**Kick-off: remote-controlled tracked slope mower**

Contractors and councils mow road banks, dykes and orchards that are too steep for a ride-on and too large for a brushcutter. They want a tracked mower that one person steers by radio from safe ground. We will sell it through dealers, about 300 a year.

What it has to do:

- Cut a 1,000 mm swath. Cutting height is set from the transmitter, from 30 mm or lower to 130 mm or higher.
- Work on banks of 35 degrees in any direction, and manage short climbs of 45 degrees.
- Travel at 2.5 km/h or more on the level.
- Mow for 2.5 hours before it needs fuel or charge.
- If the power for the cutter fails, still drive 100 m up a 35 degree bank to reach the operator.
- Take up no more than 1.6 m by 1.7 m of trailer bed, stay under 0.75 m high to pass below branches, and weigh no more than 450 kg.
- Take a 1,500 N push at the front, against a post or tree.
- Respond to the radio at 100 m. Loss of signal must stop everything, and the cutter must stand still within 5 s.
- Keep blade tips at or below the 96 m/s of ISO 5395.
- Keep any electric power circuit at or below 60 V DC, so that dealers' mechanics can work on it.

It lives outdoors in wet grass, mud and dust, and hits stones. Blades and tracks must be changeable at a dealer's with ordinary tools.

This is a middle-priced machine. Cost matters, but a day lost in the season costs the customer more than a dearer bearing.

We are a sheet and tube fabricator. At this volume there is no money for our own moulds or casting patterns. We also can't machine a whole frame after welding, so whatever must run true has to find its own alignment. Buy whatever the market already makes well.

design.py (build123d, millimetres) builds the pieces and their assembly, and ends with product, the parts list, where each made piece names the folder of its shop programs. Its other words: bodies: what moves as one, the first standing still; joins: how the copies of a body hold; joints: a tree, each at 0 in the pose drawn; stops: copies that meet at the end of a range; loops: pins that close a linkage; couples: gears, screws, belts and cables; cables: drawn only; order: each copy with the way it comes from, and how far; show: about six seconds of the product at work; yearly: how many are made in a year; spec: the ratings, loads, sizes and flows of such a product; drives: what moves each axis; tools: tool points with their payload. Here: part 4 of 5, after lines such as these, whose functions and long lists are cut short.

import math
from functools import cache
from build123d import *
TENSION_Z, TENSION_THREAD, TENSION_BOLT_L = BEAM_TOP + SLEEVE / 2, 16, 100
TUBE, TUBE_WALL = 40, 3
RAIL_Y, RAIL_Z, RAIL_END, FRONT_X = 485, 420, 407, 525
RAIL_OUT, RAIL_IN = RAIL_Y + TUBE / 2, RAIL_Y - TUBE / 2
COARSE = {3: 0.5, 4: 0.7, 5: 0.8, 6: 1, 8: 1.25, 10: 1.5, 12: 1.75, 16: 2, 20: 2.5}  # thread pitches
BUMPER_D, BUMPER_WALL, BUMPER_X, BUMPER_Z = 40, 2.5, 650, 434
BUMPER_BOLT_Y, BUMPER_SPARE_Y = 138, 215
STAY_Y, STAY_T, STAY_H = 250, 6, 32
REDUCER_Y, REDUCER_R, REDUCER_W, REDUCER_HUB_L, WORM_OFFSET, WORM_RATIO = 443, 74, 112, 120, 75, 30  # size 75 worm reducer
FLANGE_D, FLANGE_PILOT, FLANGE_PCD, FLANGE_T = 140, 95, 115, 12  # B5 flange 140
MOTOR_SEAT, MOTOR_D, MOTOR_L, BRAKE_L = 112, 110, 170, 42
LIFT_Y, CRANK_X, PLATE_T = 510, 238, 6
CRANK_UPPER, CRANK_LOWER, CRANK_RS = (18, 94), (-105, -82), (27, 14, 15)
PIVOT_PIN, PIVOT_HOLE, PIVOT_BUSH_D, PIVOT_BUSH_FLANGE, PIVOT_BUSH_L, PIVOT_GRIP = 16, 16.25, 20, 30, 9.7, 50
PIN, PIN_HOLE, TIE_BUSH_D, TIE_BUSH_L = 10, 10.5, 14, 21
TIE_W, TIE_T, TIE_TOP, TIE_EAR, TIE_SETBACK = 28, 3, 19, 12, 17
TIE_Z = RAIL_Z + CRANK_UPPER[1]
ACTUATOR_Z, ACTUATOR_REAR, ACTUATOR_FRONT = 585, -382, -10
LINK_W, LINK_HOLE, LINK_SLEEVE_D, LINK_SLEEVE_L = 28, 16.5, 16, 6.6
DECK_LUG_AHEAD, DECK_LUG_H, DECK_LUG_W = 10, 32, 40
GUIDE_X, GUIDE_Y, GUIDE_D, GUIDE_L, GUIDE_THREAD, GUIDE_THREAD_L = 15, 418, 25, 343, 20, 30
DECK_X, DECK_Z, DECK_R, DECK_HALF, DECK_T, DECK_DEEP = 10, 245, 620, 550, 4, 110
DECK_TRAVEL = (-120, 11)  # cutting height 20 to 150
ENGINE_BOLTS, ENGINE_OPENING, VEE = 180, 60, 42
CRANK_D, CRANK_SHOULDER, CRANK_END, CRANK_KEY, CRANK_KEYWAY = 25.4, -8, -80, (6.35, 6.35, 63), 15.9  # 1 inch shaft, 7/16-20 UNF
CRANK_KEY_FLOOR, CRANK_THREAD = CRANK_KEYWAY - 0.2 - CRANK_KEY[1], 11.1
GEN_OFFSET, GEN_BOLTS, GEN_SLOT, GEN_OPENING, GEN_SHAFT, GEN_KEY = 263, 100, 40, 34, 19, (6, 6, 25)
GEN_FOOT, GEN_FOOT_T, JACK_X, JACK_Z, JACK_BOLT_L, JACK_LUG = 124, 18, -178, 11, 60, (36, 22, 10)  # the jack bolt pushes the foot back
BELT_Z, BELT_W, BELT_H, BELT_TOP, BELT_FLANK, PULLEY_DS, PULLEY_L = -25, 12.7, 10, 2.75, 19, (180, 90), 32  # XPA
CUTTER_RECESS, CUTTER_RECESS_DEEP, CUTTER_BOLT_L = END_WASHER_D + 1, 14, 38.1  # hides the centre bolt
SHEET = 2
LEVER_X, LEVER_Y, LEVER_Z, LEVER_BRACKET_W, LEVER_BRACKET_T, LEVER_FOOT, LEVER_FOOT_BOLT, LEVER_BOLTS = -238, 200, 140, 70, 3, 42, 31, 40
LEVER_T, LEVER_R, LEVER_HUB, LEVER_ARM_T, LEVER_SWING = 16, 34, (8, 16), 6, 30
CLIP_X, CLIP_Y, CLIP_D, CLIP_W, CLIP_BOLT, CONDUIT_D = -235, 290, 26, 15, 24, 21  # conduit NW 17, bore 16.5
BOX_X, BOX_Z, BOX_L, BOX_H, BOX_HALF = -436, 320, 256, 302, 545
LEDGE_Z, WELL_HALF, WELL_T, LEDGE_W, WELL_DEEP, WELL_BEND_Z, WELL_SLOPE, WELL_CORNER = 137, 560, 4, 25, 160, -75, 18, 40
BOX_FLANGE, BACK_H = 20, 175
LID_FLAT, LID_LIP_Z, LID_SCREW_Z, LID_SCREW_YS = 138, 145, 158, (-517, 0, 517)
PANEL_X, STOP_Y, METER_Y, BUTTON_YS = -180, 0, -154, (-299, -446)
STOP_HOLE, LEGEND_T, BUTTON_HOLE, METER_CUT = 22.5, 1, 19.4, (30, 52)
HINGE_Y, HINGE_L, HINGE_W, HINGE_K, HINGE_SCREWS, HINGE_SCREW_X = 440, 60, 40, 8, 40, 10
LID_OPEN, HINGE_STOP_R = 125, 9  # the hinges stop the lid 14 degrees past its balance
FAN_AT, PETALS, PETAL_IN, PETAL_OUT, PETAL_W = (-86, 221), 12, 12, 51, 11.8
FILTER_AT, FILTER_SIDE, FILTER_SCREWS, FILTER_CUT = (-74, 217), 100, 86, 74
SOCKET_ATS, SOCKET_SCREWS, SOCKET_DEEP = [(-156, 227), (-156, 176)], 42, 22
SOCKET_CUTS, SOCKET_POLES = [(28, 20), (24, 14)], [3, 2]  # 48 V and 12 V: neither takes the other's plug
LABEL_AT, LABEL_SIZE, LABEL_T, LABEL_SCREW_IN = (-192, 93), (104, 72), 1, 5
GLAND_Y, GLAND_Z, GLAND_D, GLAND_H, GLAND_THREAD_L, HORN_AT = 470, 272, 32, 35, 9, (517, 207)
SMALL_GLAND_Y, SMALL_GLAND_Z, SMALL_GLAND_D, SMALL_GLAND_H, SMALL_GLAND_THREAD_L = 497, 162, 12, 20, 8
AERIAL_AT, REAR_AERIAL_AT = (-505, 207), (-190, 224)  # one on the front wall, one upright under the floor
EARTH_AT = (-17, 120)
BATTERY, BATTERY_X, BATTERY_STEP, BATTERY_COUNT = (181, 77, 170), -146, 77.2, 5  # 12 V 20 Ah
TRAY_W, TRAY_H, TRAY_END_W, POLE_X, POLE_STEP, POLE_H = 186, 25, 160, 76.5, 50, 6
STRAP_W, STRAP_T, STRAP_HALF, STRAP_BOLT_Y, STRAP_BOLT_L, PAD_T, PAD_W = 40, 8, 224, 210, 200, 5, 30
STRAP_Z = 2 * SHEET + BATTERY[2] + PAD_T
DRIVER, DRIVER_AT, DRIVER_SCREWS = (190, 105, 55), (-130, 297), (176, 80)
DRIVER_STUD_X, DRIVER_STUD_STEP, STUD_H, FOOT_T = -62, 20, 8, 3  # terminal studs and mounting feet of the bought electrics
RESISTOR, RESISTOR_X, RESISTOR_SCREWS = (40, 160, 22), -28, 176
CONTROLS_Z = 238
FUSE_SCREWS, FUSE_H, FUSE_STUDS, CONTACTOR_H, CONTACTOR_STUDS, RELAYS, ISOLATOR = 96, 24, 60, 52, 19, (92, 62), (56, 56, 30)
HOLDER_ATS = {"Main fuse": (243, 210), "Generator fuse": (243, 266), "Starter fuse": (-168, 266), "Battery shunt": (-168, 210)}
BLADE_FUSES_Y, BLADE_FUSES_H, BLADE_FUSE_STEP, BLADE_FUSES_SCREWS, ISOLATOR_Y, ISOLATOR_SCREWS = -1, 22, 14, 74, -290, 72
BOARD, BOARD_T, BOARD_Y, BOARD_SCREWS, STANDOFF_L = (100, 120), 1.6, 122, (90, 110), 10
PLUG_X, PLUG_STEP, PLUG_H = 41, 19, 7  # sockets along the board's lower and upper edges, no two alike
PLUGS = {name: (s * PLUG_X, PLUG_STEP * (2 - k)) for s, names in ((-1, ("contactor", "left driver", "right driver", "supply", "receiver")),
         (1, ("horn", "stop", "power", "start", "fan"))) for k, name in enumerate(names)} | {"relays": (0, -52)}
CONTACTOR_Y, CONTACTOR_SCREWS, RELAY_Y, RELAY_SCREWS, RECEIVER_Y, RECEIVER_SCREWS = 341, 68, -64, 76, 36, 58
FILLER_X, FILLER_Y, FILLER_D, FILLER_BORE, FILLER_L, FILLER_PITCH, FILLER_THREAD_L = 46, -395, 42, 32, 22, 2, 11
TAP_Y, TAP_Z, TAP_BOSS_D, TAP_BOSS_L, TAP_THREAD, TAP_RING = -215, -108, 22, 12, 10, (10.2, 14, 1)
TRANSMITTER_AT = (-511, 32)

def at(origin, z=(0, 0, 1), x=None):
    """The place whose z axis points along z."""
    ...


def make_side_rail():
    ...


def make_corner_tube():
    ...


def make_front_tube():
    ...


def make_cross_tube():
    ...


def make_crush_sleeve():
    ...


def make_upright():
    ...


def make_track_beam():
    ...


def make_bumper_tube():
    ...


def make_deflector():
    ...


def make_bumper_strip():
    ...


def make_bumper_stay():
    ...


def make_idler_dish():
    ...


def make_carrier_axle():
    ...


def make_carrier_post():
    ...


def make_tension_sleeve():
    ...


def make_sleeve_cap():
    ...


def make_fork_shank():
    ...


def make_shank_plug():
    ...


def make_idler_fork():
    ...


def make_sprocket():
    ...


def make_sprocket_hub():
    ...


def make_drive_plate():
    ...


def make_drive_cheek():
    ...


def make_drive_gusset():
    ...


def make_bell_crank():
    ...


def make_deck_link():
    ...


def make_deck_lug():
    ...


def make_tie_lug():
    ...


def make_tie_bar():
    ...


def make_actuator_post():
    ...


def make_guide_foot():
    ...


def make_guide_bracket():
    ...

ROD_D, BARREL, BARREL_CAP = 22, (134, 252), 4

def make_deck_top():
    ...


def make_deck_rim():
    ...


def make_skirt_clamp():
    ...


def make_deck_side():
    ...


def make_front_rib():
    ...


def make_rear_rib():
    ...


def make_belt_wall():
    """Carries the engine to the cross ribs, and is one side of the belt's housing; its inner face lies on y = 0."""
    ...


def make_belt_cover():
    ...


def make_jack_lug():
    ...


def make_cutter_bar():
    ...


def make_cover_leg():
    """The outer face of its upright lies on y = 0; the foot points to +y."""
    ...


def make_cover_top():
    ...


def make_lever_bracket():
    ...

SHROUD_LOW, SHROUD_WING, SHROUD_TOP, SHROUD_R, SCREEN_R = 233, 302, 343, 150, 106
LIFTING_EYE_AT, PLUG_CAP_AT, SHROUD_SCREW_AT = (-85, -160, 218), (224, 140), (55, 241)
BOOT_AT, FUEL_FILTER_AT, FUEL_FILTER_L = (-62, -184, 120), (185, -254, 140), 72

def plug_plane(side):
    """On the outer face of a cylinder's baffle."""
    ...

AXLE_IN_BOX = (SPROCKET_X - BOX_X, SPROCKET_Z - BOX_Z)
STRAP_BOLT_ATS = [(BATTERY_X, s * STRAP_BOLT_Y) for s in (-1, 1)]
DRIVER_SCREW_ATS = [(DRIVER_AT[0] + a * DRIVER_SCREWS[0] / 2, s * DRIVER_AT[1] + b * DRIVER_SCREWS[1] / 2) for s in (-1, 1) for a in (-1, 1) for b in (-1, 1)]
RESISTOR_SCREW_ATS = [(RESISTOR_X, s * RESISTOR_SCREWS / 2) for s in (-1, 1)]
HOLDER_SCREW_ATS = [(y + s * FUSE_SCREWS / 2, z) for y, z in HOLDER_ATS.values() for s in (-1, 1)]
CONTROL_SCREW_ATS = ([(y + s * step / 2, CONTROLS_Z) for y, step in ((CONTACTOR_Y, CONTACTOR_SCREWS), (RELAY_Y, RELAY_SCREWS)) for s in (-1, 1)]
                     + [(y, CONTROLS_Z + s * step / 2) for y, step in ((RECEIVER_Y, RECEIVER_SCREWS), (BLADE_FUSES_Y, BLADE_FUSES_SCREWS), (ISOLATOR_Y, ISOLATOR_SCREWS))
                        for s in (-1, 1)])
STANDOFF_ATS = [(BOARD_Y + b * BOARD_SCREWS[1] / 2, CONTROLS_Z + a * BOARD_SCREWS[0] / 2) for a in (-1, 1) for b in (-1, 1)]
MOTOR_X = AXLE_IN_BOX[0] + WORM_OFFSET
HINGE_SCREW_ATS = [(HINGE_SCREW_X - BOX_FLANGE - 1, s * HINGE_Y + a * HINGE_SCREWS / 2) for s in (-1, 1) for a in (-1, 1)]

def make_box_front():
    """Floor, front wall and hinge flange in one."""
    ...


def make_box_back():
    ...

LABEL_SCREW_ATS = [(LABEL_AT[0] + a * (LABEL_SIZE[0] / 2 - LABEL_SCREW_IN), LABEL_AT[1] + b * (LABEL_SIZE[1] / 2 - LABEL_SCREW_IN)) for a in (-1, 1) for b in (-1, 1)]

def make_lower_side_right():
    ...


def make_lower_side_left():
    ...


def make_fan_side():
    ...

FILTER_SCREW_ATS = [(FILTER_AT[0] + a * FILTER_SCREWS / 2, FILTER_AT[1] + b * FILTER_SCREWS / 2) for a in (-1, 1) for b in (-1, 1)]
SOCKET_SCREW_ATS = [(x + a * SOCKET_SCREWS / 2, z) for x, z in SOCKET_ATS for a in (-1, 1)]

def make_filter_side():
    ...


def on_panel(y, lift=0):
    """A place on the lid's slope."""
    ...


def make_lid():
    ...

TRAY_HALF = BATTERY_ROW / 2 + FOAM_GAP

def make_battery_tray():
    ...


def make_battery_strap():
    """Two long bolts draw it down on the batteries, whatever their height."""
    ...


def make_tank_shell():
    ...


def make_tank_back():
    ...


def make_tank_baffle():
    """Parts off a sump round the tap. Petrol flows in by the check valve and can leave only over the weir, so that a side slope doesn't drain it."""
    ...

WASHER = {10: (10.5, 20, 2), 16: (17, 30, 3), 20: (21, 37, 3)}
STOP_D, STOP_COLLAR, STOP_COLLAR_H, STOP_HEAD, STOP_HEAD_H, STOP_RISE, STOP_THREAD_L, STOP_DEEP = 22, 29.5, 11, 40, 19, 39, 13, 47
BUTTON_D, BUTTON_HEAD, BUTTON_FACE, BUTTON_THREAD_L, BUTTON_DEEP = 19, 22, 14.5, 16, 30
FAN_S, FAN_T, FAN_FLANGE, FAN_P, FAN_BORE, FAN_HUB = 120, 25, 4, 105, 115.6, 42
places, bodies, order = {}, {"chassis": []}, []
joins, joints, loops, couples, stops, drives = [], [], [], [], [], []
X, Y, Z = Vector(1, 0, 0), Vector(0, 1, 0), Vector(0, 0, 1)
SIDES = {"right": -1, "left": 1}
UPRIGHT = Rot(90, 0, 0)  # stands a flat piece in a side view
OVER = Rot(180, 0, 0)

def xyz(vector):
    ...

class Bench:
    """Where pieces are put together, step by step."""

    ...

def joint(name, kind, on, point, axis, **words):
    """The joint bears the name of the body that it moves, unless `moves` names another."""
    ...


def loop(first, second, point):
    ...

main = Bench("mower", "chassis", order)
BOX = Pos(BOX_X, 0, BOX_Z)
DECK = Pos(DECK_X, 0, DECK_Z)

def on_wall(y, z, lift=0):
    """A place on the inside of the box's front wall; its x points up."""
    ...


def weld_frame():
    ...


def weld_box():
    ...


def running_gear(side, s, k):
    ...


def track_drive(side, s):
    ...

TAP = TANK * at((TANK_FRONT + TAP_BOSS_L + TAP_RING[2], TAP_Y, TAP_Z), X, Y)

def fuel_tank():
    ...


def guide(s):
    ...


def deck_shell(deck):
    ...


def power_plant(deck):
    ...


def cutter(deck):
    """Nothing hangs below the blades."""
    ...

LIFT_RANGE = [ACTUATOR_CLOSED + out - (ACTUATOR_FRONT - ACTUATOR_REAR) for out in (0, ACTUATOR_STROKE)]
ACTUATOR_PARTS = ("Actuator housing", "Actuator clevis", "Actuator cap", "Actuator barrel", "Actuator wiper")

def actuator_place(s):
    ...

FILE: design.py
def lift(side, s):
    out, tie, ends = s * Y, f"{side} tie bar", {"rear": -1, "front": 1}
    rod_top = Pos(GUIDE_X, s * GUIDE_Y, DECK_Z + GUIDE_L)
    main.put(f"Washer M{GUIDE_THREAD}", rod_top, travel=40, body="deck")
    main.put(f"Nyloc nut M{GUIDE_THREAD}", rod_top * Pos(0, 0, WASHER[GUIDE_THREAD][2]), travel=40, body="deck")
    for end, a in ends.items():
        crank, link, pivot = f"{side} {end} crank", f"{side} {end} link", Vector(a * CRANK_X, s * LIFT_Y, RAIL_Z)
        upper, lower = [pivot + Vector(x, 0, z) for x, z in (CRANK_UPPER, CRANK_LOWER)]
        deck_eye = Vector(pivot.X + DECK_LUG_AHEAD, pivot.Y, DECK_Z + DECK_LUG_H)
        bench = Bench(crank, crank)
        plate = bench.put("Bell crank", Pos(pivot) * UPRIGHT)
        bench.put("Pivot bush", at((pivot.X, s * RAIL_OUT, RAIL_Z), out), way=-out, travel=20, press=[plate])
        bench.put("Tie bush", at(upper - out * TIE_BUSH_L / 2, out), travel=20, press=[plate])
        main.take(bench, out, 20)
        main.pinned(PIVOT_PIN, 65, Vector(pivot.X, s * (RAIL_IN + PIVOT_GRIP / 2), RAIL_Z), out, PIVOT_GRIP, "chassis")
        main.put("Deck link", at(lower - out * (PLATE_T + LINK_SLEEVE_L) / 2, out, deck_eye - lower), way=-out, travel=20, body=link)
        for eye, body in ((lower, crank), (deck_eye, "deck")):
            head = at(eye + out * PLATE_T / 2, out)
            main.put("Hex bolt M10x30", head, travel=35, body=body)
            main.put("Link sleeve", head * Pos(0, 0, -PLATE_T) * OVER, travel=30, body=body)
            main.put("Washer M10", head * Pos(0, 0, -PLATE_T - LINK_SLEEVE_L) * OVER, travel=30, body=body)
            main.put("Nyloc nut M10", head * Pos(0, 0, -PLATE_T - LINK_SLEEVE_L - WASHER[PIN][2]) * OVER, travel=30, body=body)
        joint(crank, "hinge", "chassis", pivot, Y)
        joint(link, "hinge", crank, lower, Y)
        loop(link, "deck", deck_eye)

    bench, middle = Bench(tie, tie), Vector(CRANK_UPPER[0], s * LIFT_Y, TIE_Z)
    rear_eye, front_eye = [Vector(x, s * LIFT_Y, ACTUATOR_Z) for x in (ACTUATOR_REAR, ACTUATOR_FRONT)]
    bar = bench.put("Tie bar", Pos(middle))
    for way in (Y, -Y):
        bench.put("Tie lug", Pos(front_eye + way * (TIE_W + TIE_T) / 2) * UPRIGHT, way=way, weld=[bar])
    main.take(bench, Z, 60)
    for a in ends.values():
        main.pinned(PIN, 40, middle + X * a * CRANK_X, out, TIE_W, tie)
    joint(tie, "hinge", f"{side} rear crank", middle - X * CRANK_X, Y)
    loop(tie, f"{side} front crank", middle + X * CRANK_X)

    case, rod = f"{side} actuator", f"{side} rod"
    unit = main.unit([(piece, actuator_place(s), case) for piece in ACTUATOR_PARTS] + [("Actuator rod", actuator_place(s), rod)], Z, 100)
    for way in (Y, -Y):
        main.put("Washer M10", at(front_eye + way * (ROD_D / 2 + 0.5), way), way=Z, travel=30, body=tie)
    main.pinned(PIN, 45, rear_eye, out, TIE_W + 2 * TIE_T, case)
    main.pinned(PIN, 45, front_eye, out, TIE_W + 2 * TIE_T, tie)
    joint(case, "hinge", "chassis", rear_eye, Y)
    joint(f"{side} lift", "slide", case, front_eye, X, moves=rod, range=LIFT_RANGE)
    loop(rod, tie, front_eye)
    # Each lifts half of the deck, with 2.65 kN at the top, friction included. Its self-locking screw stands as a brake
    drives.append({"joint": f"{side} lift", "by": [unit["Actuator barrel"], unit["Actuator rod"]], "rated": 3000, "peak": 3600, "speed": 6, "brake": True})


BATTERY_YS = [BATTERY_STEP * (k - (BATTERY_COUNT - 1) / 2) for k in range(BATTERY_COUNT)]
FAN = BOX * at((FAN_AT[0], SHEET - BOX_HALF, FAN_AT[1]), Y)


def electrics():
    main.put("Motor driver", *[BOX * Pos(DRIVER_AT[0], s * DRIVER_AT[1], SHEET) for s in SIDES.values()], travel=320)
    main.put("Brake resistor", BOX * Pos(RESISTOR_X, 0, SHEET), way=[Z * 30, X * -30, Z * 300])
    main.put("Pan screw M5x10", *[BOX * Pos(x, y, SHEET + FOOT_T) for x, y in DRIVER_SCREW_ATS + RESISTOR_SCREW_ATS], travel=20)
    for s in SIDES.values():
        main.put("Battery foam", BOX * Pos(BATTERY_X, s * TRAY_HALF, SHEET + TRAY_H) * Rot(0, 0, 90 - s * 90), travel=320, glue=["Battery tray-1"])
    for y in sorted(BATTERY_YS, key=abs, reverse=True):
        main.put("Battery", BOX * Pos(BATTERY_X, y, 2 * SHEET), travel=320)
    bench, strap = Bench("battery strap", "chassis"), BOX * Pos(BATTERY_X, 0, STRAP_Z)
    bench.put("Battery pad", strap, way=-Z, travel=20, glue=[bench.put("Battery strap", strap)])
    main.take(bench, Z, 140)
    main.bolted("Strap bolt", "Nyloc nut M8", [BOX * Pos(x, y, STRAP_Z + STRAP_T) for x, y in STRAP_BOLT_ATS], STRAP_Z + STRAP_T, STRAP_BOLT_L + 10)

    from_above = [X * -40, Z * 140]
    for piece, spot in HOLDER_ATS.items():
        main.put(piece, on_wall(*spot), way=from_above)
    main.put("Pan screw M5x10", *[on_wall(y, z, FOOT_T) for y, z in HOLDER_SCREW_ATS], travel=20)
    for piece, y in (("Contactor", CONTACTOR_Y), ("Relay block", RELAY_Y), ("Blade fuses", BLADE_FUSES_Y), ("Receiver", RECEIVER_Y), ("Isolator", ISOLATOR_Y)):
        main.put(piece, on_wall(y, CONTROLS_Z), way=from_above)
    main.put("Pan screw M4x8", *[on_wall(y, z, FOOT_T) for y, z in CONTROL_SCREW_ATS], travel=20)
    bench = Bench("control board", "chassis")
    board = bench.put("Control board", on_wall(BOARD_Y, CONTROLS_Z, STANDOFF_L - SHEET))
    bench.put("Tilt sensor", on_wall(BOARD_Y, CONTROLS_Z, STANDOFF_L - SHEET + BOARD_T), travel=20, glue=[board])
    main.take(bench, from_above)
    main.put("Pan screw M3x6", *[on_wall(y, z, STANDOFF_L - SHEET + BOARD_T) for y, z in STANDOFF_ATS], travel=20)

    main.unit([("Fan frame", FAN, None), ("Fan rotor", FAN, "fan")], Z, 160)
    heads = [FAN * Pos(0, 0, -SHEET) * OVER * spot for spot in GridLocations(FAN_P, FAN_P, 2, 2)]
    for head in heads:  # the lower nuts go in from under the fan
        to_middle = FAN.position - head.position
        main.put("Nyloc nut M4", head * Pos(0, 0, -SHEET - FAN_FLANGE) * OVER, way=[Y * 4, *([Z * -13, Y * 24, X * to_middle.X] if to_middle.Z > 0 else []), Z * 170])
    main.put("Pan screw M4x12", *heads, travel=20)
    joint("fan", "hinge", "chassis", FAN.position, Y)
    main.put("Air filter", BOX * at((FILTER_AT[0], BOX_HALF, FILTER_AT[1]), Y))
    for piece, (x, z) in zip(("Charge socket 48 V", "Charge socket 12 V"), SOCKET_ATS):
        main.put(piece, BOX * at((x, BOX_HALF, z), Y, -X))
    main.put("Pan screw M4x8", *[BOX * at((x, BOX_HALF + FOOT_T, z), Y) for x, z in FILTER_SCREW_ATS + SOCKET_SCREW_ATS], travel=20)
    main.put("Rating plate", BOX * at((LABEL_AT[0], -WELL_HALF, LABEL_AT[1]), -Y), travel=20)
    main.put("Pan screw M3x6", *[BOX * at((x, -WELL_HALF - LABEL_T, z), -Y) for x, z in LABEL_SCREW_ATS], travel=20)


def wall_fittings():
    main.put("Gland body", *[BOX * at((-SHEET, s * GLAND_Y, GLAND_Z), -X) for s in SIDES.values()], travel=20)
    main.put("Gland nut", *[BOX * at((0, s * GLAND_Y, GLAND_Z), -X) for s in SIDES.values()], way=X, travel=20)
    main.put("Small gland body", *[BOX * at((0, s * SMALL_GLAND_Y, SMALL_GLAND_Z), X, Z) for s in SIDES.values()], travel=12)
    main.put("Small gland nut", *[BOX * at((-SHEET, s * SMALL_GLAND_Y, SMALL_GLAND_Z), X) for s in SIDES.values()], way=[X * -50, Z * 160])
    for piece, spot, travel in (("Horn", at((0, *HORN_AT), X), 14), ("Aerial", at((0, *AERIAL_AT), X), 12.5), ("Aerial", at((*REAR_AERIAL_AT, 0), -Z), 20)):
        main.put(piece, BOX * spot, travel=travel)
        main.put("Nyloc nut M6", BOX * spot * Pos(0, 0, -SHEET) * OVER, travel=20)
    main.bolted("Earth bolt M6x16", "Nyloc nut M6", [BOX * at((EARTH_AT[0], WELL_HALF, EARTH_AT[1]), Y)], WELL_T, 20)


HINGE_AT = (BOX * Pos(-BOX_FLANGE - 1, 0, BOX_H)).position
LID_SCREW_OUT = 360 * 12 / COARSE[6]


def lid():
    main.put("Lid seal", BOX * Pos(-BOX_FLANGE, 0, BOX_H - SHEET), way=[Z * -2, X * -30], glue=["Box front-1"])
    bench = Bench("lid", "lid")
    sheet = bench.put("Lid", BOX)
    for s in SIDES.values():
        hinge = Pos(HINGE_AT + Y * s * HINGE_Y)
        leaves = bench.unit([("Hinge lid leaf", hinge, None), ("Hinge box leaf", hinge, "chassis")], Z)
        joins.append([leaves["Hinge lid leaf"], sheet, "weld"])
    stop = BOX * on_panel(STOP_Y, LEGEND_T)
    normal = Plane(stop).z_dir
    bench.put("Stop legend", BOX * on_panel(STOP_Y))
    bench.unit([("Stop body", stop, None), ("Stop head", stop, "stop button")], normal)
    bench.put("Stop nut", BOX * on_panel(STOP_Y), way=-normal, travel=20)
    bench.put("Stop contacts", stop, way=-normal, travel=20)
    joint("stop button", "slide", "lid", stop.position, -normal, range=[0, 5])
    for name, y in zip(("Power button", "Start button"), BUTTON_YS):
        bench.unit([(f"{name} body", BOX * on_panel(y), None), (f"{name} face", BOX * on_panel(y), name.lower())], normal)
        bench.put(f"{name} nut", BOX * on_panel(y), way=-normal, travel=45)
        joint(name.lower(), "slide", "lid", (BOX * on_panel(y)).position, -normal, range=[0, 2.5])
    meter = bench.unit([(piece, BOX * on_panel(METER_Y), None) for piece in ("Battery meter", "Meter display")], normal)
    joins.append([meter["Battery meter"], sheet, "snap"])
    main.take(bench, Z, 200)
    main.put("Pan screw M4x8", *[BOX * Pos(x, y, BOX_H + SHEET) for x, y in HINGE_SCREW_ATS], travel=20)
    for n, y in enumerate(LID_SCREW_YS, 1):
        head = BOX * at((-BOX_L - SHEET, y, LID_SCREW_Z), -X)
        main.put("Lid bolt M6x12", head, travel=20, body=f"lid screw {n}")
        joint(f"lid screw {n}", "screw", "chassis", head.position, -X, pitch=COARSE[6], range=[0, LID_SCREW_OUT], comes_out=True)
    joint("lid", "hinge", "chassis", HINGE_AT + Z * HINGE_K / 2, Y, range=[0, LID_OPEN], holds_by="hand",
          after={f"lid screw {n + 1}": LID_SCREW_OUT for n in range(len(LID_SCREW_YS))})
    stops.append({"joint": "lid", "at": LID_OPEN, "between": list(leaves.values())})
    resting = Pos(*TRANSMITTER_AT, BOX_Z + BOX_H)
    main.unit([(piece, resting, "transmitter") for piece in ("Transmitter case", "Transmitter guard", "Transmitter stop")], Z)
    joint("transmitter", "slide", "chassis", resting.position, Z, range=[0, 400], loose=True)


def bumper():
    bench, axis = Bench("bumper", "chassis"), Pos(BUMPER_X, 0, BUMPER_Z)
    tube = bench.put("Bumper tube", axis)
    bench.put("Bumper stay", *[axis * Pos(0, s * STAY_Y, 0) * UPRIGHT for s in SIDES.values()], way=-X, weld=[tube])
    deflector = bench.put("Deflector", axis, way=Z, travel=140, weld=[tube, "Bumper stay-1", "Bumper stay-2"])
    bench.put("Bumper strip", at((FRONT_X + TUBE / 2, 0, RAIL_Z), X), way=-X, weld=[deflector])
    main.take(bench, X, 100)
    main.put("Hex bolt M10x50", *[at((FRONT_X - TUBE / 2, s * BUMPER_BOLT_Y, RAIL_Z), -X) for s in SIDES.values()])


weld_frame()
weld_box()
wall_fittings()
for k, (side, s) in enumerate(SIDES.items(), 1):
    running_gear(side, s, k)
    track_drive(side, s)
    guide(s)
bumper()
fuel_tank()
deck = Bench("deck", "deck")
joint("deck", "slide", "chassis", DECK.position, Z, range=[DECK_TRAVEL[0] - 0.1, DECK_TRAVEL[1] + 1])
deck_shell(deck)
power_plant(deck)
cutter(deck)
main.take(deck, -Z, 620)
for side, s in SIDES.items():
    lift(side, s)
electrics()
lid()


# ---------------------------------------------------------------- cables and hoses

cables = []
RED, DARK, GREY = "red rubber", "black rubber", "grey rubber"


def on(body, origin):
    """Makes points of a cable on that body; the way is the direction in which the cable runs there."""
    def point(x, y, z, way=None):
        return [body, xyz(origin.position + Vector(x, y, z))] + ([xyz(way.normalized())] if way else [])
    return point


def cable(d, finish, *points):
    cables.append({"d": d, "finish": finish, "through": list(points)})


in_box, on_lid, on_deck, on_frame = on("chassis", BOX), on("lid", BOX), on("deck", DECK), on("chassis", Pos())
FAN_Y = SHEET + FAN_T / 2 - BOX_HALF
PLUS, MINUS = 1, -1
NORMALLY_OPEN, COMMON, NORMALLY_CLOSED = -1, 0, 1


def pole(battery, sign, d, way=None):
    """Battery 0 gives 12 V; 1 to 4 give 48 V."""
    return in_box(BATTERY_X + POLE_X, BATTERY_YS[battery] + sign * POLE_STEP / 2, 2 * SHEET + BATTERY[2] + POLE_H + d / 2, way)


def driver_stud(s, k, way, rise=0):
    """From the inside: plus, minus and the three phases."""
    return in_box(DRIVER_AT[0] + DRIVER_STUD_X, s * (DRIVER_AT[1] + DRIVER_STUD_STEP * (k - 2)), SHEET + DRIVER[2] + STUD_H + rise, way)


def holder_stud(name, s, way=None, rise=4):
    y, z = HOLDER_ATS[name]
    return in_box(-SHEET - FUSE_H - STUD_H - rise, y + s * FUSE_STUDS / 2, z, way)


def blade_fuse(k, s):
    """From below: 48 V socket and meter, 12 V socket, relays, board. The feed comes in at -1, and the fused lead leaves at 1."""
    return in_box(-SHEET - BLADE_FUSES_H, BLADE_FUSES_Y + s * 11, CONTROLS_Z + BLADE_FUSE_STEP * (k - 1.5), X * -s)


def contactor_stud(k, way, rise=4):
    return in_box(-SHEET - CONTACTOR_H - STUD_H - rise, CONTACTOR_Y, CONTROLS_Z + k * CONTACTOR_STUDS, way)


def isolator_stud(s, way=None):
    """The batteries' side is 1; -1 is the common minus."""
    return in_box(-SHEET - ISOLATOR[2] / 2, ISOLATOR_Y + s * (ISOLATOR[1] / 2 + STUD_H + 4), CONTROLS_Z, way)


def relay_lead(y, z, way):
    """The leads leave the block's base, where it has no sixth relay."""
    return in_box(-SHEET - 16, RELAY_Y + 15 + y, CONTROLS_Z + 30 + z, way)


def plug(name, way=-X, pin=0):
    z, y = PLUGS[name]
    return in_box(-STANDOFF_L - BOARD_T - PLUG_H, BOARD_Y + y + pin, CONTROLS_Z + z, way)


def socket_pin(k, pin):
    return in_box(SOCKET_ATS[k][0] + pin * 4 * (SOCKET_POLES[k] - 1), BOX_HALF - SOCKET_DEEP - 4, SOCKET_ATS[k][1], Y)


def behind_panel(y, deep):
    return on_lid(*on_panel(y, -deep).position, X - Z)


def power_cables():
    for battery in (1, 2, 3):
        cable(9, DARK, pole(battery, PLUS, 9), pole(battery + 1, MINUS, 9))
    cable(9, RED, pole(4, PLUS, 9), holder_stud("Main fuse", -1))
    cable(9, RED, holder_stud("Main fuse", 1, Y - X * 0.7), contactor_stud(NORMALLY_OPEN, Y))
    cable(7, RED, contactor_stud(COMMON, -Y), holder_stud("Generator fuse", 1, X * 0.6 - Y + Z * 0.6))
    cable(9, RED, contactor_stud(COMMON, -X - Y * 0.3), in_box(-145, 300, 205), in_box(-188, 262, 125), driver_stud(1, 0, -Z))
    resistor_end = [in_box(RESISTOR_X, s * RESISTOR[1] / 2, RESISTOR[2] - 4, -Y) for s in (1, -1)]
    cable(7, RED, contactor_stud(NORMALLY_CLOSED, -X), in_box(-116, 352, 225), in_box(-100, 300, 150), in_box(-42, 215, 75), in_box(RESISTOR_X, 130, 23), resistor_end[0])
    cable(7, DARK, resistor_end[1], in_box(RESISTOR_X, -130, 23), in_box(-48, -225, 75), in_box(-125, -272, 84), driver_stud(-1, 1, -X, 4))
    cable(9, DARK, pole(1, MINUS, 9), holder_stud("Battery shunt", 1))
    cable(9, DARK, holder_stud("Battery shunt", -1), isolator_stud(1))
    cable(7, DARK, pole(0, MINUS, 7, -Y), in_box(-54, -234, 198), isolator_stud(1, X + Z))
    cable(9, DARK, isolator_stud(-1, -X - Z * 0.5), in_box(-115, -318, 182), in_box(-180, -284, 122), driver_stud(-1, 1, -Z))
    for k, finish, z in ((0, RED, 105), (1, DARK, 80)):  # from one driver to the other, behind the batteries
        x, y = -232, 235 + 15 * k
        cable(7, finish, driver_stud(-1, k, -X + Z * (1 - k), 4), in_box(x, -y, z - 8), in_box(-246, -185, z, Y),
              in_box(-246, 185, z, Y), in_box(x, y, z - 8), driver_stud(1, k, X - Z * (1 - k), 4))
    cable(7, RED, pole(0, PLUS, 7, Z), holder_stud("Starter fuse", 1, X + Z))
    cable(7, DARK, driver_stud(1, 1, Z), in_box(-214, 330, 150), in_box(-185, 490, 128), in_box(-70, 514, 120), in_box(EARTH_AT[0], WELL_HALF - 16, EARTH_AT[1], Y))
    for side, s in SIDES.items():
        driver_front = DRIVER_AT[0] + 79
        cable(12, DARK, driver_stud(s, 3, Z), in_box(-196, s * 345, 125), in_box(-186, s * 412, 150), in_box(MOTOR_X - MOTOR_D / 2, s * REDUCER_Y, 150, X))
        cable(6, GREY, in_box(driver_front, s * 325, 35, X), in_box(-26, s * 330, 75), in_box(-55, s * 345, 160), in_box(MOTOR_X, s * (REDUCER_Y - 48), 202, s * Y))
        cable(4, GREY, plug(f"{side} driver"), in_box(-42, BOARD_Y + PLUGS[f"{side} driver"][1] + s * 10, 168), in_box(-30, s * 190, 120),
              in_box(-18, s * 255, 65), in_box(driver_front, s * 275, 35, -X))
        brake_top = AXLE_IN_BOX[1] + MOTOR_SEAT + MOTOR_L + BRAKE_L
        cable(4, DARK, relay_lead(s * 6, 8, -X), in_box(-66, RELAY_Y + 15 + s * 55, 280), in_box(-84, s * 300, 280), in_box(MOTOR_X - 8, s * (REDUCER_Y - 30), 270),
              in_box(MOTOR_X - 8, s * (REDUCER_Y - 5), brake_top, -Z))


def fused_cables():
    cable(3, RED, pole(4, PLUS, 3, -X - Y), in_box(-88, 130, 196), in_box(-76, 20, 208), in_box(-48, -12, 216), blade_fuse(0, -1))
    for k in (1, 2, 3):
        z = CONTROLS_Z + BLADE_FUSE_STEP * (k - 1.5)
        cable(4, RED, pole(0, PLUS, 4, Z + Y * 0.3 - X * 0.2), in_box(-76, -92, z - 10), in_box(-56, -22, z), blade_fuse(k, -1))
    for k, z in enumerate((222, 200)):
        cable(3, RED, blade_fuse(k, 1), in_box(-58, 30, 217 + 12 * k), in_box(-160 - 6 * k, 230, z + 8), in_box(-168, 420, z), socket_pin(k, -1))
        cable(3, DARK, pole(1 - k, MINUS, 3, -X + Z * 0.3), in_box(-140, -70 - 60 * k, 198), in_box(-180 - 5 * k, 230, 204), in_box(-162, 420, z - 8), socket_pin(k, 1))
    cable(4, RED, blade_fuse(2, 1), in_box(-48, 4, 247), in_box(-60, -24, 254), in_box(-44, -48, 258), relay_lead(0, -10, X))
    cable(2, RED, blade_fuse(3, 1), in_box(-46, 28, 254), in_box(-44, 86, 208), plug("supply", X, -1.5))
    cable(2, DARK, isolator_stud(-1, -X), in_box(-64, -300, 236), in_box(-70, -40, 222), in_box(-50, 88, 202), plug("supply", X, 1.5))
    cable(4, DARK, isolator_stud(-1, -X + Z * 0.3), in_box(-62, -296, 256), in_box(-60, -90, 268), relay_lead(-8, 0, X))


def control_cables():
    cable(4, RED, plug("fan"), in_box(-60, 50, 286), in_box(-108, -200, 284), in_box(-128, -460, 280), in_box(FAN_AT[0] - 42, FAN_Y + FAN_T / 2, FAN_AT[1] + 44, -Y))
    receiver_top = -SHEET - 16
    cable(4, GREY, plug("receiver"), in_box(-42, 66, 208), in_box(-40, 44, 221), in_box(receiver_top, RECEIVER_Y, CONTROLS_Z - 14, X))
    cable(3, DARK, in_box(-12, *AERIAL_AT, -X), in_box(-27, -502, 226), in_box(-46, -420, 244), in_box(-68, -330, 246), in_box(-78, -60, 240), in_box(-50, 26, 240),
          in_box(receiver_top, RECEIVER_Y, CONTROLS_Z, X))
    cable(3, DARK, in_box(*REAR_AERIAL_AT, 12, Z), in_box(-186, 222, 150), in_box(-140, 170, 228), in_box(-56, 50, 250), in_box(receiver_top, RECEIVER_Y, CONTROLS_Z + 12, X))
    cable(5, GREY, plug("relays"), in_box(-52, 46, 252), in_box(-54, -22, 268), relay_lead(8, 0, X))
    cable(4, GREY, plug("contactor"), in_box(-46, 184, 192), in_box(-46, 300, 184), in_box(-36, CONTACTOR_Y - 4, 192), in_box(-36, CONTACTOR_Y, CONTROLS_Z - 26, Z))
    cable(4, GREY, plug("horn"), in_box(-48, 190, 284), in_box(-54, 400, 284), in_box(-56, 500, 244), in_box(-38, 517, 212), in_box(-12, *HORN_AT, X))
    for name, y, deep in (("stop", STOP_Y, STOP_DEEP - LEGEND_T), ("power", BUTTON_YS[0], BUTTON_DEEP + 7), ("start", BUTTON_YS[1], BUTTON_DEEP + 7)):
        cable(4, GREY, behind_panel(y, deep), on_lid(-132, y + 24, 218), on_lid(-120, y + 50, 242), on_lid(-96, y + 56, 278), on_lid(-66, y + 62, 288),
              in_box(-60, y + 110, 262, Y), in_box(-48, BOARD_Y + PLUGS[name][1] - 5, 274), plug(name, X))
    cable(4, GREY, in_box(RESISTOR_X, 60, SHEET + RESISTOR[2], Z), in_box(-36, 112, 150), in_box(-44, 146, 240), in_box(-40, 144, 270), plug("stop", X))
    cable(4, GREY, behind_panel(METER_Y, 22), on_lid(-130, METER_Y, 238), on_lid(-100, METER_Y, 274), on_lid(-66, METER_Y + 20, 288),
          in_box(-64, METER_Y + 85, 262, Y), in_box(-90, 220, 268, Y), in_box(-150, 400, 250), socket_pin(0, 0))


def deck_cables():
    for side, s in SIDES.items():
        y = s * SMALL_GLAND_Y
        cable(6, DARK, relay_lead(s * 6, -4, -X), in_box(-74, RELAY_Y + 15 + s * 60, 258), in_box(-104, s * 300, 262), in_box(-104, s * 470, 256, s * Y),
              in_box(-76, s * 508, 226), in_box(-44, s * 504, 184),
              in_box(-SMALL_GLAND_THREAD_L, y, SMALL_GLAND_Z, X), in_box(SMALL_GLAND_H, y, SMALL_GLAND_Z, X), on_frame(-352, y, 486),
              on(f"{side} actuator", Pos(ACTUATOR_REAR, 0, ACTUATOR_Z))(62, y, -24 if s > 0 else -50, Z))

    def conduit(s, *onward):
        """Corrugated conduit from the gland to a clip on the deck, in a loop that allows the deck's whole drop; its cores fan out at both ends."""
        start = in_box(-SHEET - GLAND_H, s * GLAND_Y, GLAND_Z, X)
        cable(CONDUIT_D, DARK, start, in_box(GLAND_THREAD_L - SHEET, s * GLAND_Y, GLAND_Z, X), on_frame(-382, s * 468, 572), on_frame(-354, s * 466, 512),
              on_frame(-338, s * 452, 456), on_frame(-330, s * 440, 385), on_deck(-356, s * 430, 66), on_deck(-378, s * 362, 22), on_deck(-334, s * 298, 14),
              *[on_deck(CLIP_X + a * CLIP_W, s * CLIP_Y, CLIP_D / 2 + 0.5, X) for a in (-1, 1)], *onward)
        return start

    left = conduit(1, on_deck(-156, 252, 24), on_deck(-150, 165, 60), on_deck(-156, 84, 122), on_deck(-196, 26, 150, -X - Y * 0.3))
    cable(7, RED, holder_stud("Generator fuse", -1, -X + Y), in_box(-92, 320, 274), in_box(-92, 440, 272), left)
    cable(7, DARK, driver_stud(1, 1, Z), in_box(-166, 320, 190), in_box(-112, 440, 266), left)
    cable(4, GREY, holder_stud("Battery shunt", 1, -X + Y, 0), in_box(-96, -40, 214), in_box(-120, 300, 250), in_box(-98, 446, 280), left)
    for d, finish, y in ((7, RED, 20), (7, DARK, 8), (4, GREY, 32)):
        cable(d, finish, on_deck(-196, 26, 150), on_deck(35 - GEN_OFFSET, y, 151))
    engine_end = on_deck(-146, -240, 36, X + Y + Z * 0.7)
    right = conduit(-1, engine_end)
    cable(7, RED, holder_stud("Starter fuse", -1, -X - Y), in_box(-88, -310, 272), in_box(-92, -440, 272), right)
    cable(7, DARK, isolator_stud(-1, -X - Y), in_box(-76, -384, 254), in_box(-80, -448, 268), right)
    cable(6, GREY, relay_lead(0, 4, -X), in_box(-86, -110, 270), in_box(-116, -330, 272), in_box(-98, -450, 274), right)
    cable(7, RED, engine_end, on_deck(-104, -208, 76), on_deck(BOOT_AT[0] - 8, BOOT_AT[1] - 6, BOOT_AT[2] - 5, X + Y + Z))
    cable(7, DARK, engine_end, on_deck(-104, -165, 44), on_deck(-75, -112, 20, Y))
    cable(6, GREY, engine_end, on_deck(-108, -168, 80), on_deck(-92, -116, 100, Y))
    for s in SIDES.values():  # ignition leads, from the plug caps up under the shroud
        face = plug_plane(s)
        cable(7, DARK, on_deck(*face.from_local_coords((36, 0, 15)), Z), on_deck(*face.from_local_coords((SHROUD_LOW - PLUG_CAP_AT[1] - 4, s * -25, 4)), Z))

    x, y, z = FUEL_FILTER_AT
    cable(11, DARK, on_frame(*(TAP * Pos(-24, 0, 10)).position, -Y), on_frame(-318, -292, 372), on_deck(-235, -305, 105), on_deck(-60, -262, 95),
          on_deck(x - 120, y - 5, 62), on_deck(x - 32, y, 42), on_deck(x, y, z - FUEL_FILTER_L / 2, Z))
    for s, z in ((1, 118), (-1, 136)):  # Bowden cables from the hand levers to the governor and the choke
        cable(5, DARK, on_deck(LEVER_X + LEVER_R, LEVER_Y + s * 9, LEVER_Z, X), on_deck(-120, 250 + s * 9, 105), on_deck(110, 300 + s * 9, 50),
              on_deck(240, 205 + s * 9, 55), on_deck(258, 130, z + 10), on_deck(224, 75, z, -X - Y))


power_cables()
fused_cables()
control_cables()
deck_cables()


# ---------------------------------------------------------------- bill of materials

BLACK, GLOSS, ZINC, YELLOW_ZINC, SILVER = "#232427 paint", "#0c0c0e plastic", "zinc steel", "brass", "aluminium"
S235, S355, DC01, C45, FREE_CUTTING = "mild steel S235", "structural steel S355", "steel DC01", "steel C45", "free-cutting steel 11SMnPb30"
WEAR_STEEL = "wear steel 450 HB"


def made(material, finish, *names, folder=None):
    return {name: {"folder": folder or name.lower().replace(" ", "_"), "material": material, "finish": finish} for name in names}


def thread(male, d, start, end, pitch=None):
    return {"male": male, "d": d, "pitch": pitch or COARSE[d], "from": list(start), "to": list(end)}


def unit(name, parts):
    """The pieces of a bought unit: material, finish, grams and threads."""
    return {piece: {"bought": name, "material": material, "finish": finish, "grams": grams, **({"threads": threads} if threads else {})}
            for piece, (material, finish, grams, *threads) in parts.items()}


def flange_bolt(name, d, length, grams, finish=ZINC):
    return unit(f"hex flange bolt M{d} x {length}, class 8.8, zinc plated, DIN 6921, serrated" + (", with locking patch" if d > 6 else ""),
                {f"{name} M{d}x{length}": ("steel, class 8.8", finish, grams, thread(True, d, (0, 0, -COARSE[d]), (0, 0, -length)))})


def tapped(d, spots, start, end):
    return [thread(False, d, (spot.position.X, spot.position.Y, start), (spot.position.X, spot.position.Y, end)) for spot in spots]


def push_button(name, action, colour):
    return unit(f"panel push button 19 mm, {action}, flush, 5 A", {
        f"{name} body": ("stainless steel 304", "stainless steel", 21.6, thread(True, BUTTON_D, (0, 0, 0), (0, 0, -BUTTON_THREAD_L), 1)),
        f"{name} face": ("stainless steel 304", colour, 3.6), f"{name} nut": ("brass", "nickel", 4.2, thread(False, BUTTON_D, (0, 0, -2), (0, 0, -5), 1))})


def gland(name, d, thread_l, takes, grams):
    return unit(f"cable gland M{d} x 1.5, nylon, for {takes}", {
        f"{name} body": ("PA6", "black plastic", grams[0], thread(True, d, (0, 0, 0), (0, 0, -thread_l), 1.5)),
        f"{name} nut": ("PA6", "black plastic", grams[1], thread(False, d, (0, 0, 0), (0, 0, SHEET - thread_l), 1.5))})


def flexible(pieces):
    return {name: {**entry, "flexible": True} for name, entry in pieces.items()}


pieces = {
    **made(S235, BLACK, "Side rail", "Corner tube", "Front tube", "Crush sleeve", "Upright", "Track beam", "Tension sleeve", "Sleeve cap", "Carrier post", "Carrier axle",
           "Cross tube", "Drive cheek", "Drive gusset", "Drive plate", "Actuator post", "Fork shank", "Shank plug", "Bumper stay",
           "Bumper strip", "Deflector", "Tie bar", "Tie lug", "Deck top", "Deck rim", "Deck side", "Deck lug", "Skirt clamp",
           "Front rib", "Rear rib", "Belt wall", "Jack lug", "Battery strap", "Lever bracket", "Lower side right", "Lower side left"),
    **made(S355, BLACK, "Sprocket", "Bell crank", "Deck link", "Cutter bar", "Idler fork", "Sprocket hub", "Bumper tube", "Guide bracket", "Guide foot"),
    **made(DC01, BLACK, "Idler dish", "Box front", "Box back", "Fan side", "Filter side", "Lid", "Battery tray", "Cover leg", "Cover top", "Belt cover"),
    **made(DC01, GLOSS, "Tank shell", "Tank back", "Tank baffle", "Tank end right", "Tank end left"),
    **made(S235, GLOSS, "Filler neck", "Tap boss"),
    **made(DC01, ZINC, "Wheel dish"),
    **made(S235, ZINC, "Wheel hub"),
    **made(WEAR_STEEL, ZINC, "End washer"),
    **made(S235, BLACK, "Idler hub"),
    **made(FREE_CUTTING, ZINC, "Wheel axle", "Wheel spacer", "Link sleeve"),
    **made(FREE_CUTTING, "blackened steel", "Guide bush"),
    **made(C45, ZINC, "Drive shaft", "Cutter hub"),
    **made(WEAR_STEEL, BLACK, "Blade"),
    **made("alloy steel 42CrMo4", "blackened steel", "Blade bolt"),
    **made(S355, "chrome", "Guide rod"),
    **made("phosphor bronze", "bronze", "Pivot bush", "Tie bush"),
    **made("acetal (POM)", "black plastic", "Carrier roller"),
    **made("spring steel", "grey steel", "Guide spring"),
    **made("rubber NR", "black rubber", "Rubber skirt", "Inner skirt", "Motor collar", "Battery pad"),

    **made("aluminium 5052-H32", "#141416 paint", "Rating plate"),
    **made("FR4", "green plastic", "Control board"),

    **unit("rubber track 180 x 72 x 41, endless belt with steel cords and core bars", {"Rubber track": ("rubber", "#2b2b2d rubber", 24000)}),
    **unit("worm gearbox size 75, 30:1, 28 mm hollow shaft, with brushless motor 48 V 1.5 kW, Hall sensors and spring brake 12 V", {
        "Reducer case": ("aluminium", SILVER, 4300), "Worm wheel": ("bronze", "bronze", 3400), "Worm": ("steel", "bright steel", 1300),
        "Reducer flange": ("aluminium", SILVER, 700, *tapped(8, PolarLocations(FLANGE_PCD / 2, 4, 45), 0, -FLANGE_T)),
        "Motor stator": ("steel", "black paint", 5200), "Motor rotor": ("steel", "bright steel", 2300), "Motor brake": ("steel", "black paint", 1200)}),
    **unit("square flange bearing UCF204 with grub screws, bore 20", {
        "Flange bearing housing": ("cast iron", "green paint", 538), "Flange bearing ring": ("bearing steel 100Cr6", "bright steel", 72)}),
    **unit("electric linear actuator 12 V, 3000 N, 6 mm/s, stroke 90, self-locking, with end switches", {
        "Actuator housing": ("aluminium", "#3b3d41 paint", 1500), "Actuator clevis": ("aluminium", SILVER, 100), "Actuator cap": ("aluminium", SILVER, 50),
        "Actuator barrel": ("aluminium", "#d5d7da paint", 340), "Actuator wiper": ("PA6", "black plastic", 10),
        "Actuator rod": ("stainless steel 304", "#c4c7cb paint", 400)}),
    **unit("petrol engine 764 cc V-twin, vertical shaft 25.4 mm, governor sealed at 1,800 rpm, 8.5 kW, electric start 12 V, with muffler", {
        "Engine block": ("aluminium", SILVER, 22000, *tapped(10, GridLocations(ENGINE_BOLTS, ENGINE_BOLTS, 2, 2), 0, 26)),
        "Crankshaft": ("steel", "bright steel", 12500, thread(False, CRANK_THREAD, (0, 0, CRANK_END), (0, 0, CRANK_END + 35), 1.27)),
        "Engine baffles": ("steel", "#7f8c94 paint", 900), "Engine shroud": ("PA6-GF30", "#2a2b2e plastic", 1300), "Air cleaner": ("PA6-GF30", "#2a2b2e plastic", 700),
        "Engine ring": ("PA6-GF30", "#e0302a plastic", 80), "Engine screen": ("PA6-GF30", "black plastic", 120), "Engine starter": ("steel", "black paint", 2400),
        "Starter boot": ("rubber", "red rubber", 5), "Oil filter": ("steel", "black paint", 250), "Oil filler": ("steel", "black paint", 120), "Oil cap": ("PA6", "#f0c419 plastic", 30),
        "Fuel pump": ("PA6-GF30", "black plastic", 80), "Fuel hose": ("rubber NBR", "black rubber", 20), "Fuel filter": ("PA6", "white plastic", 15),
        "Lifting bracket": ("steel", ZINC, 150), "Lifting lug": ("steel", ZINC, 40), "Lifting eye": ("steel", ZINC, 16), "Governor stop": ("steel", ZINC, 15),
        "Plug cap": ("rubber", "black rubber", 20), "Shroud screw": ("steel", ZINC, 7), "Muffler": ("steel", "black paint", 2700),
        "Muffler guard": ("steel", "black paint", 900)}),
    **unit("permanent-magnet generator 48 V 3 kW at 3,600 rpm, shaft 19, with rectifier and regulator that limits the charge by shunt and temperature", {
        "Generator case": ("aluminium", SILVER, 5200),
        "Generator rotor": ("steel", "bright steel", 3200, thread(False, 10, (0, 0, CRANK_SHOULDER - PULLEY_L + 0.5), (0, 0, CRANK_SHOULDER - PULLEY_L + 26)))}),
    **unit("V-belt pulley SPA 180, one groove, bore 25.4 with keyway", {"Engine pulley": ("cast iron", "blackened steel", 2100)}),
    **unit("V-belt pulley SPA 90, one groove, bore 19 with keyway", {"Generator pulley": ("cast iron", "blackened steel", 750)}),
    **unit("V-belt XPA 957", {"V-belt": ("rubber", "black rubber", 110)}),
    **unit("engine control lever with friction disc", {"Hand lever": ("PA6", "black plastic", 12), "Lever housing": ("PA6", "black plastic", 58)}),
    **unit("rubber-lined P-clip 21 x 15, DIN 3016", {"Conduit clip": ("steel", "black paint", 15)}),
    **unit("composite plain bush 25 x 28 x 15, steel backed, PTFE lined", {"Guide liner": ("steel", "bronze", 14)}),
    **unit("flat sealing ring DIN 7603 10 x 14 x 1, copper, for M10", {"Sealing ring": ("copper", "copper", 0.65)}),
    **unit("fuel cap M42 x 2, vented through a roll-over valve, with NBR gasket", {"Fuel cap": ("aluminium", "#1673d2 paint", 60, thread(False, FILLER_D, (0, 0, 0), (0, 0, -8), FILLER_PITCH))}),
    **unit("weld-in flap check valve for petrol, bore 10", {"Check valve": ("steel", "bright steel", 55)}),
    **unit("fuel tap M10 for 6 mm hose", {"Fuel tap": ("brass", "brass", 45, thread(True, TAP_THREAD, (0, 0, 0), (0, 0, -TAP_BOSS_L)))}),
    **unit("sealed lead battery 12 V 20 Ah, 181 x 77 x 170, with pole boots", {"Battery": ("lead in ABS", "black plastic", 6000)}),
    **unit("brushless motor driver 48 V, 50 A, 100 A peak, with Hall and enable inputs", {"Motor driver": ("aluminium", SILVER, 1100)}),
    **unit("fuse holder with ANL fuse 150 A 80 V", {"Main fuse": ("PA6", "black plastic", 120)}),
    **unit("fuse holder with ANL fuse 80 A 80 V", {"Generator fuse": ("PA6", "black plastic", 120)}),
    **unit("fuse holder with ANL fuse 200 A 80 V", {"Starter fuse": ("PA6", "black plastic", 120)}),
    **unit("current shunt 150 A 75 mV on a base, with temperature sensor", {"Battery shunt": ("PA6", "black plastic", 140)}),
    **unit("fuse block, four separate ways, with blade fuses 58 V of 10, 10, 30 and 5 A", {"Blade fuses": ("PA6", "black plastic", 55)}),
    **unit("battery isolator switch 275 A 60 V, surface mounted", {"Isolator": ("PA6", "red plastic", 160)}),
    **unit("DC changeover contactor 200 A, coil 12 V 6 W", {"Contactor": ("PA6", "black plastic", 520)}),
    **unit("aluminium-clad brake resistor 0.8 ohm 300 W, 10 kJ a pulse, with thermal cut-out 150 C, 1 NC", {"Brake resistor": ("aluminium", SILVER, 330)}),
    **unit("relay block, five changeover relays 12 V 40 A", {"Relay block": ("PA6", "black plastic", 250)}),
    **unit("radio receiver 2.4 GHz for two aerials, 5 V, serial output with failsafe", {"Receiver": ("ABS", "black plastic", 18)}),
    **unit("three-axis tilt sensor module 5 V, soldered and bonded to the control board", {"Tilt sensor": ("PA6", "black plastic", 2)}),
    **unit("stub aerial 2.4 GHz, M6 stud, with coaxial lead", {"Aerial": ("PA6", "black plastic", 8, thread(True, 6, (0, 0, 0), (0, 0, -12)))}),
    **unit("radio transmitter 2.4 GHz, two joysticks, with stop button and its own battery", {
        "Transmitter case": ("ABS", "#1d1d1f plastic", 700), "Transmitter guard": ("PA6", "#f7a50c plastic", 250), "Transmitter stop": ("PA6", "red plastic", 15)}),
    **unit("axial fan 120 x 120 x 25, 12 V, 135 m3/h", {"Fan frame": ("PBT-GF30", "black plastic", 101), "Fan rotor": ("PBT-GF30", "dark grey plastic", 70)}),
    **unit("vent grille 100 x 100 with filter mat", {"Air filter": ("ABS", "black plastic", 40)}),
    **unit("charging socket with flap, 3 poles, keyed for 48 V, 10 A", {"Charge socket 48 V": ("PA6", "black plastic", 22)}),
    **unit("charging socket with flap, 2 poles, keyed for 12 V, 10 A", {"Charge socket 12 V": ("PA6", "black plastic", 17)}),
    **unit("horn 12 V 3 W, M6 stud", {"Horn": ("steel", "black paint", 80, thread(True, 6, (0, 0, 0), (0, 0, -12)))}),
    **unit("battery meter 48 V, snap-in", {"Battery meter": ("ABS", "black plastic", 21), "Meter display": ("glass", "#8fa3b0 plastic", 4)}),
    **unit("emergency stop button 22 mm, 40 mm head, twist release, 2 NC", {
        "Stop body": ("PA6", "nickel", 14, thread(True, STOP_D, (0, 0, -STOP_THREAD_L), (0, 0, -0.5), 1.5)), "Stop head": ("PA6", "red plastic", 14),
        "Stop nut": ("PA6", "grey plastic", 4, thread(False, STOP_D, (0, 0, -2), (0, 0, -8), 1.5)), "Stop contacts": ("PA6", "grey plastic", 28)}),
    **unit("legend disc 60 mm for a 22 mm stop button", {"Stop legend": ("ABS", "yellow plastic", 3)}),
    **push_button("Power button", "latching, lit 12 V", "red paint"), **push_button("Start button", "momentary", "white paint"),
    **unit("butt hinge 60 x 40 with a stop at 125 degrees, steel, one leaf for welding", {"Hinge lid leaf": ("steel", BLACK, 22), "Hinge box leaf": ("steel", BLACK, 30)}),
    **gland("Gland", GLAND_D, GLAND_THREAD_L, "21 mm conduit", (27, 5.5)), **gland("Small gland", SMALL_GLAND_D, SMALL_GLAND_THREAD_L, "3 to 6.5 mm cable", (3.4, 1)),
    **unit("self-adhesive EPDM foam strip 18 x 12, cut to length", {"Battery foam": ("foam", "black rubber", 4)}),
    **unit("self-adhesive NBR lip seal 19 x 3, cut to length", {"Lid seal": ("rubber NBR", "black rubber", 55)}),

    **unit("sealed ball bearing 6204-2RS, 20 x 47 x 14", {
        "Bearing inner ring": ("bearing steel 100Cr6", "bright steel", 32), "Bearing outer ring": ("bearing steel 100Cr6", "dark grey steel", 74)}),
    **flexible(unit("bore circlip DIN 472 47 x 1.75, groove 49.5 x 1.85", {"Circlip": ("spring steel", "blackened steel", 6.5)})),
    **unit("parallel key DIN6885 A 8 x 7 x 50, steel C45", {"Shaft key": (C45, "bright steel", 21)}),
    **unit("parallel key DIN6885 A 6 x 6 x 25, steel C45", {"Generator key": (C45, "bright steel", 6.7)}),
    **unit("parallel key 1/4 x 1/4 x 2 1/2 inch, steel C45", {"Crankshaft key": (C45, "bright steel", 19.5)}),
    **unit("clevis pin ISO2341 B 16 x 65, 4 mm cross hole, zinc-plated", {"Clevis pin 16x65": ("steel", "#cfc9a2 paint", 118)}),
    **unit("clevis pin ISO2341 B 10 x 45, 3.2 mm cross hole, zinc-plated", {"Clevis pin 10x45": ("steel", "#cfc9a2 paint", 35)}),
    **unit("clevis pin ISO2341 B 10 x 40, 3.2 mm cross hole, zinc-plated", {"Clevis pin 10x40": ("steel", "#cfc9a2 paint", 32)}),
    **flexible(unit("R-clip 3.2 mm, for 12 to 16 mm pin, DIN11024, zinc-plated", {"R-clip for 16 mm pin": ("spring steel", ZINC, 8.9)})),
    **flexible(unit("R-clip 2.5 mm, for 9 to 13 mm pin, DIN11024, zinc-plated", {"R-clip for 10 mm pin": ("spring steel", ZINC, 4.1)})),
    **unit("hexagon bolt 7/16-20 UNF x 1 1/2 inch, grade 8, 16 across flats, with locking patch", {
        "Cutter bolt": ("steel, class 10.9", ZINC, 39, thread(True, CRANK_THREAD, (0, 0, -3), (0, 0, -CUTTER_BOLT_L), 1.27))}),
    **unit("button head screw M10 x 25, ISO 7380, class 10.9, with locking patch", {"Button screw M10x25": ("steel, class 10.9", ZINC, 22, thread(True, 10, (0, 0, -1.5), (0, 0, -25)))}),
    **unit("carriage bolt M8 x 40, DIN 603, class 4.6, zinc plated", {"Carriage bolt M8x40": ("steel, class 4.6", ZINC, 19.6, thread(True, 8, (0, 0, -18), (0, 0, -40)))}),
    **unit("hexagon bolt M10 x 50, class 8.8, zinc plated, with locking patch", {"Hex bolt M10x50": ("steel, class 8.8", ZINC, 38, thread(True, 10, (0, 0, -1.5), (0, 0, -50)))}),
    **flange_bolt("Lid bolt", 6, 12, 7.5, YELLOW_ZINC), **flange_bolt("Skirt bolt", 6, 25, 9.9, YELLOW_ZINC), **flange_bolt("Earth bolt", 6, 16, 8.2, YELLOW_ZINC),
    **flange_bolt("Flange bolt", 6, 12, 7.5), **flange_bolt("Flange bolt", 6, 16, 8.2), **flange_bolt("Flange bolt", 8, 16, 15.8),
    **flange_bolt("Flange bolt", 10, 25, 30.1), **flange_bolt("Flange bolt", 10, 30, 32.6),
    **flange_bolt("Axle bolt", 10, 25, 30.1, YELLOW_ZINC), **flange_bolt("Roller bolt", 12, 25, 45.8, YELLOW_ZINC),
    **{f"Hex bolt {size}": {"bought": f"ISO4017 {size}", "finish": ZINC} for size in ("M6x45", "M10x30", "M10x60")},
    # Those that go into clinch nuts and standoffs are set with threadlocker, which is not listed
    **{f"Pan screw {size}": {"bought": f"ISO7045 {size}", "finish": ZINC} for size in ("M3x6", "M4x8", "M4x12", "M5x10")},
    **{f"Nyloc nut M{d}": {"bought": f"ISO10511 M{d}", "finish": ZINC} for d in (4, 6, 8, 10, 16, 20)},
    **{f"Washer M{d}": {"bought": f"ISO7089 M{d}", "finish": ZINC} for d in WASHER},
    **{f"Clinch nut M{d}": {"bought": f"CLINCH M{d}"} for d in (4, 5, 6)},
    "Tension bolt": {"bought": f"ISO4017 M{TENSION_THREAD}x{TENSION_BOLT_L}", "finish": ZINC},
    "Jack bolt": {"bought": f"ISO4017 M8x{JACK_BOLT_L}", "finish": ZINC},
    "Strap bolt": {"bought": f"ISO4017 M8x{STRAP_BOLT_L}", "finish": ZINC},
    "Set screw M8x12": {"bought": "ISO4026 M8x12"},
    **{f"Lock nut M{d}": {"bought": f"ISO4032 M{d}", "finish": ZINC} for d in (8, 16)},
    "Standoff": {"bought": f"STANDOFF M3x{STANDOFF_L}"},
}

if __name__ == "__main__":
    assembly = Compound(children=[
        *[place * make_side_rail() for place in places["Side rail"]],  # Side rail
        *[place * make_corner_tube() for place in places["Corner tube"]],  # Corner tube
        *[place * make_front_tube() for place in places["Front tube"]],  # Front tube
        *[place * make_crush_sleeve() for place in places["Crush sleeve"]],  # Crush sleeve
        *[place * make_upright() for place in places["Upright"]],  # Upright
        *[place * make_track_beam() for place in places["Track beam"]],  # Track beam
        *[place * make_tension_sleeve() for place in places["Tension sleeve"]],  # Tension sleeve
        *[place * make_sleeve_cap() for place in places["Sleeve cap"]],  # Sleeve cap
        *[place * make_carrier_post() for place in places["Carrier post"]],  # Carrier post
        *[place * make_carrier_axle() for place in places["Carrier axle"]],  # Carrier axle
        *[place * make_cross_tube() for place in places["Cross tube"]],  # Cross tube
        *[place * make_drive_cheek() for place in places["Drive cheek"]],  # Drive cheek
        *[place * make_drive_gusset() for place in places["Drive gusset"]],  # Drive gusset
        *[place * make_drive_plate() for place in places["Drive plate"]],  # Drive plate
        *[place * make_actuator_post() for place in places["Actuator post"]],  # Actuator post
        *[place * make_fork_shank() for place in places["Fork shank"]],  # Fork shank
        *[place * make_shank_plug() for place in places["Shank plug"]],  # Shank plug
        *[place * make_bumper_stay() for place in places["Bumper stay"]],  # Bumper stay
        *[place * make_bumper_strip() for place in places["Bumper strip"]],  # Bumper strip
        *[place * make_deflector() for place in places["Deflector"]],  # Deflector
        *[place * make_tie_bar() for place in places["Tie bar"]],  # Tie bar
        *[place * make_tie_lug() for place in places["Tie lug"]],  # Tie lug
        *[place * make_deck_top() for place in places["Deck top"]],  # Deck top
        *[place * make_deck_rim() for place in places["Deck rim"]],  # Deck rim
        *[place * make_deck_side() for place in places["Deck side"]],  # Deck side
        *[place * make_deck_lug() for place in places["Deck lug"]],  # Deck lug
        *[place * make_skirt_clamp() for place in places["Skirt clamp"]],  # Skirt clamp
        *[place * make_front_rib() for place in places["Front rib"]],  # Front rib
        *[place * make_rear_rib() for place in places["Rear rib"]],  # Rear rib
        *[place * make_belt_wall() for place in places["Belt wall"]],  # Belt wall
        *[place * make_jack_lug() for place in places["Jack lug"]],  # Jack lug
        *[place * make_lever_bracket() for place in places["Lever bracket"]],  # Lever bracket
        *[place * make_lower_side_right() for place in places["Lower side right"]],  # Lower side right
        *[place * make_lower_side_left() for place in places["Lower side left"]],  # Lower side left
        *[place * make_sprocket() for place in places["Sprocket"]],  # Sprocket
        *[place * make_bell_crank() for place in places["Bell crank"]],  # Bell crank
        *[place * make_deck_link() for place in places["Deck link"]],  # Deck link
        *[place * make_cutter_bar() for place in places["Cutter bar"]],  # Cutter bar
        *[place * make_idler_fork() for place in places["Idler fork"]],  # Idler fork
        *[place * make_sprocket_hub() for place in places["Sprocket hub"]],  # Sprocket hub
        *[place * make_bumper_tube() for place in places["Bumper tube"]],  # Bumper tube
        *[place * make_guide_bracket() for place in places["Guide bracket"]],  # Guide bracket
        *[place * make_guide_foot() for place in places["Guide foot"]],  # Guide foot
        *[place * make_idler_dish() for place in places["Idler dish"]],  # Idler dish
        *[place * make_box_front() for place in places["Box front"]],  # Box front
        *[place * make_box_back() for place in places["Box back"]],  # Box back
        *[place * make_fan_side() for place in places["Fan side"]],  # Fan side
        *[place * make_filter_side() for place in places["Filter side"]],  # Filter side
        *[place * make_lid() for place in places["Lid"]],  # Lid
        *[place * make_battery_tray() for place in places["Battery tray"]],  # Battery tray
        *[place * make_battery_strap() for place in places["Battery strap"]],  # Battery strap
        *[place * make_cover_leg() for place in places["Cover leg"]],  # Cover leg
        *[place * make_cover_top() for place in places["Cover top"]],  # Cover top
        *[place * make_belt_cover() for place in places["Belt cover"]],  # Belt cover
        *[place * make_tank_shell() for place in places["Tank shell"]],  # Tank shell
        *[place * make_tank_back() for place in places["Tank back"]],  # Tank back
        *[place * make_tank_baffle() for place in places["Tank baffle"]],  # Tank baffle
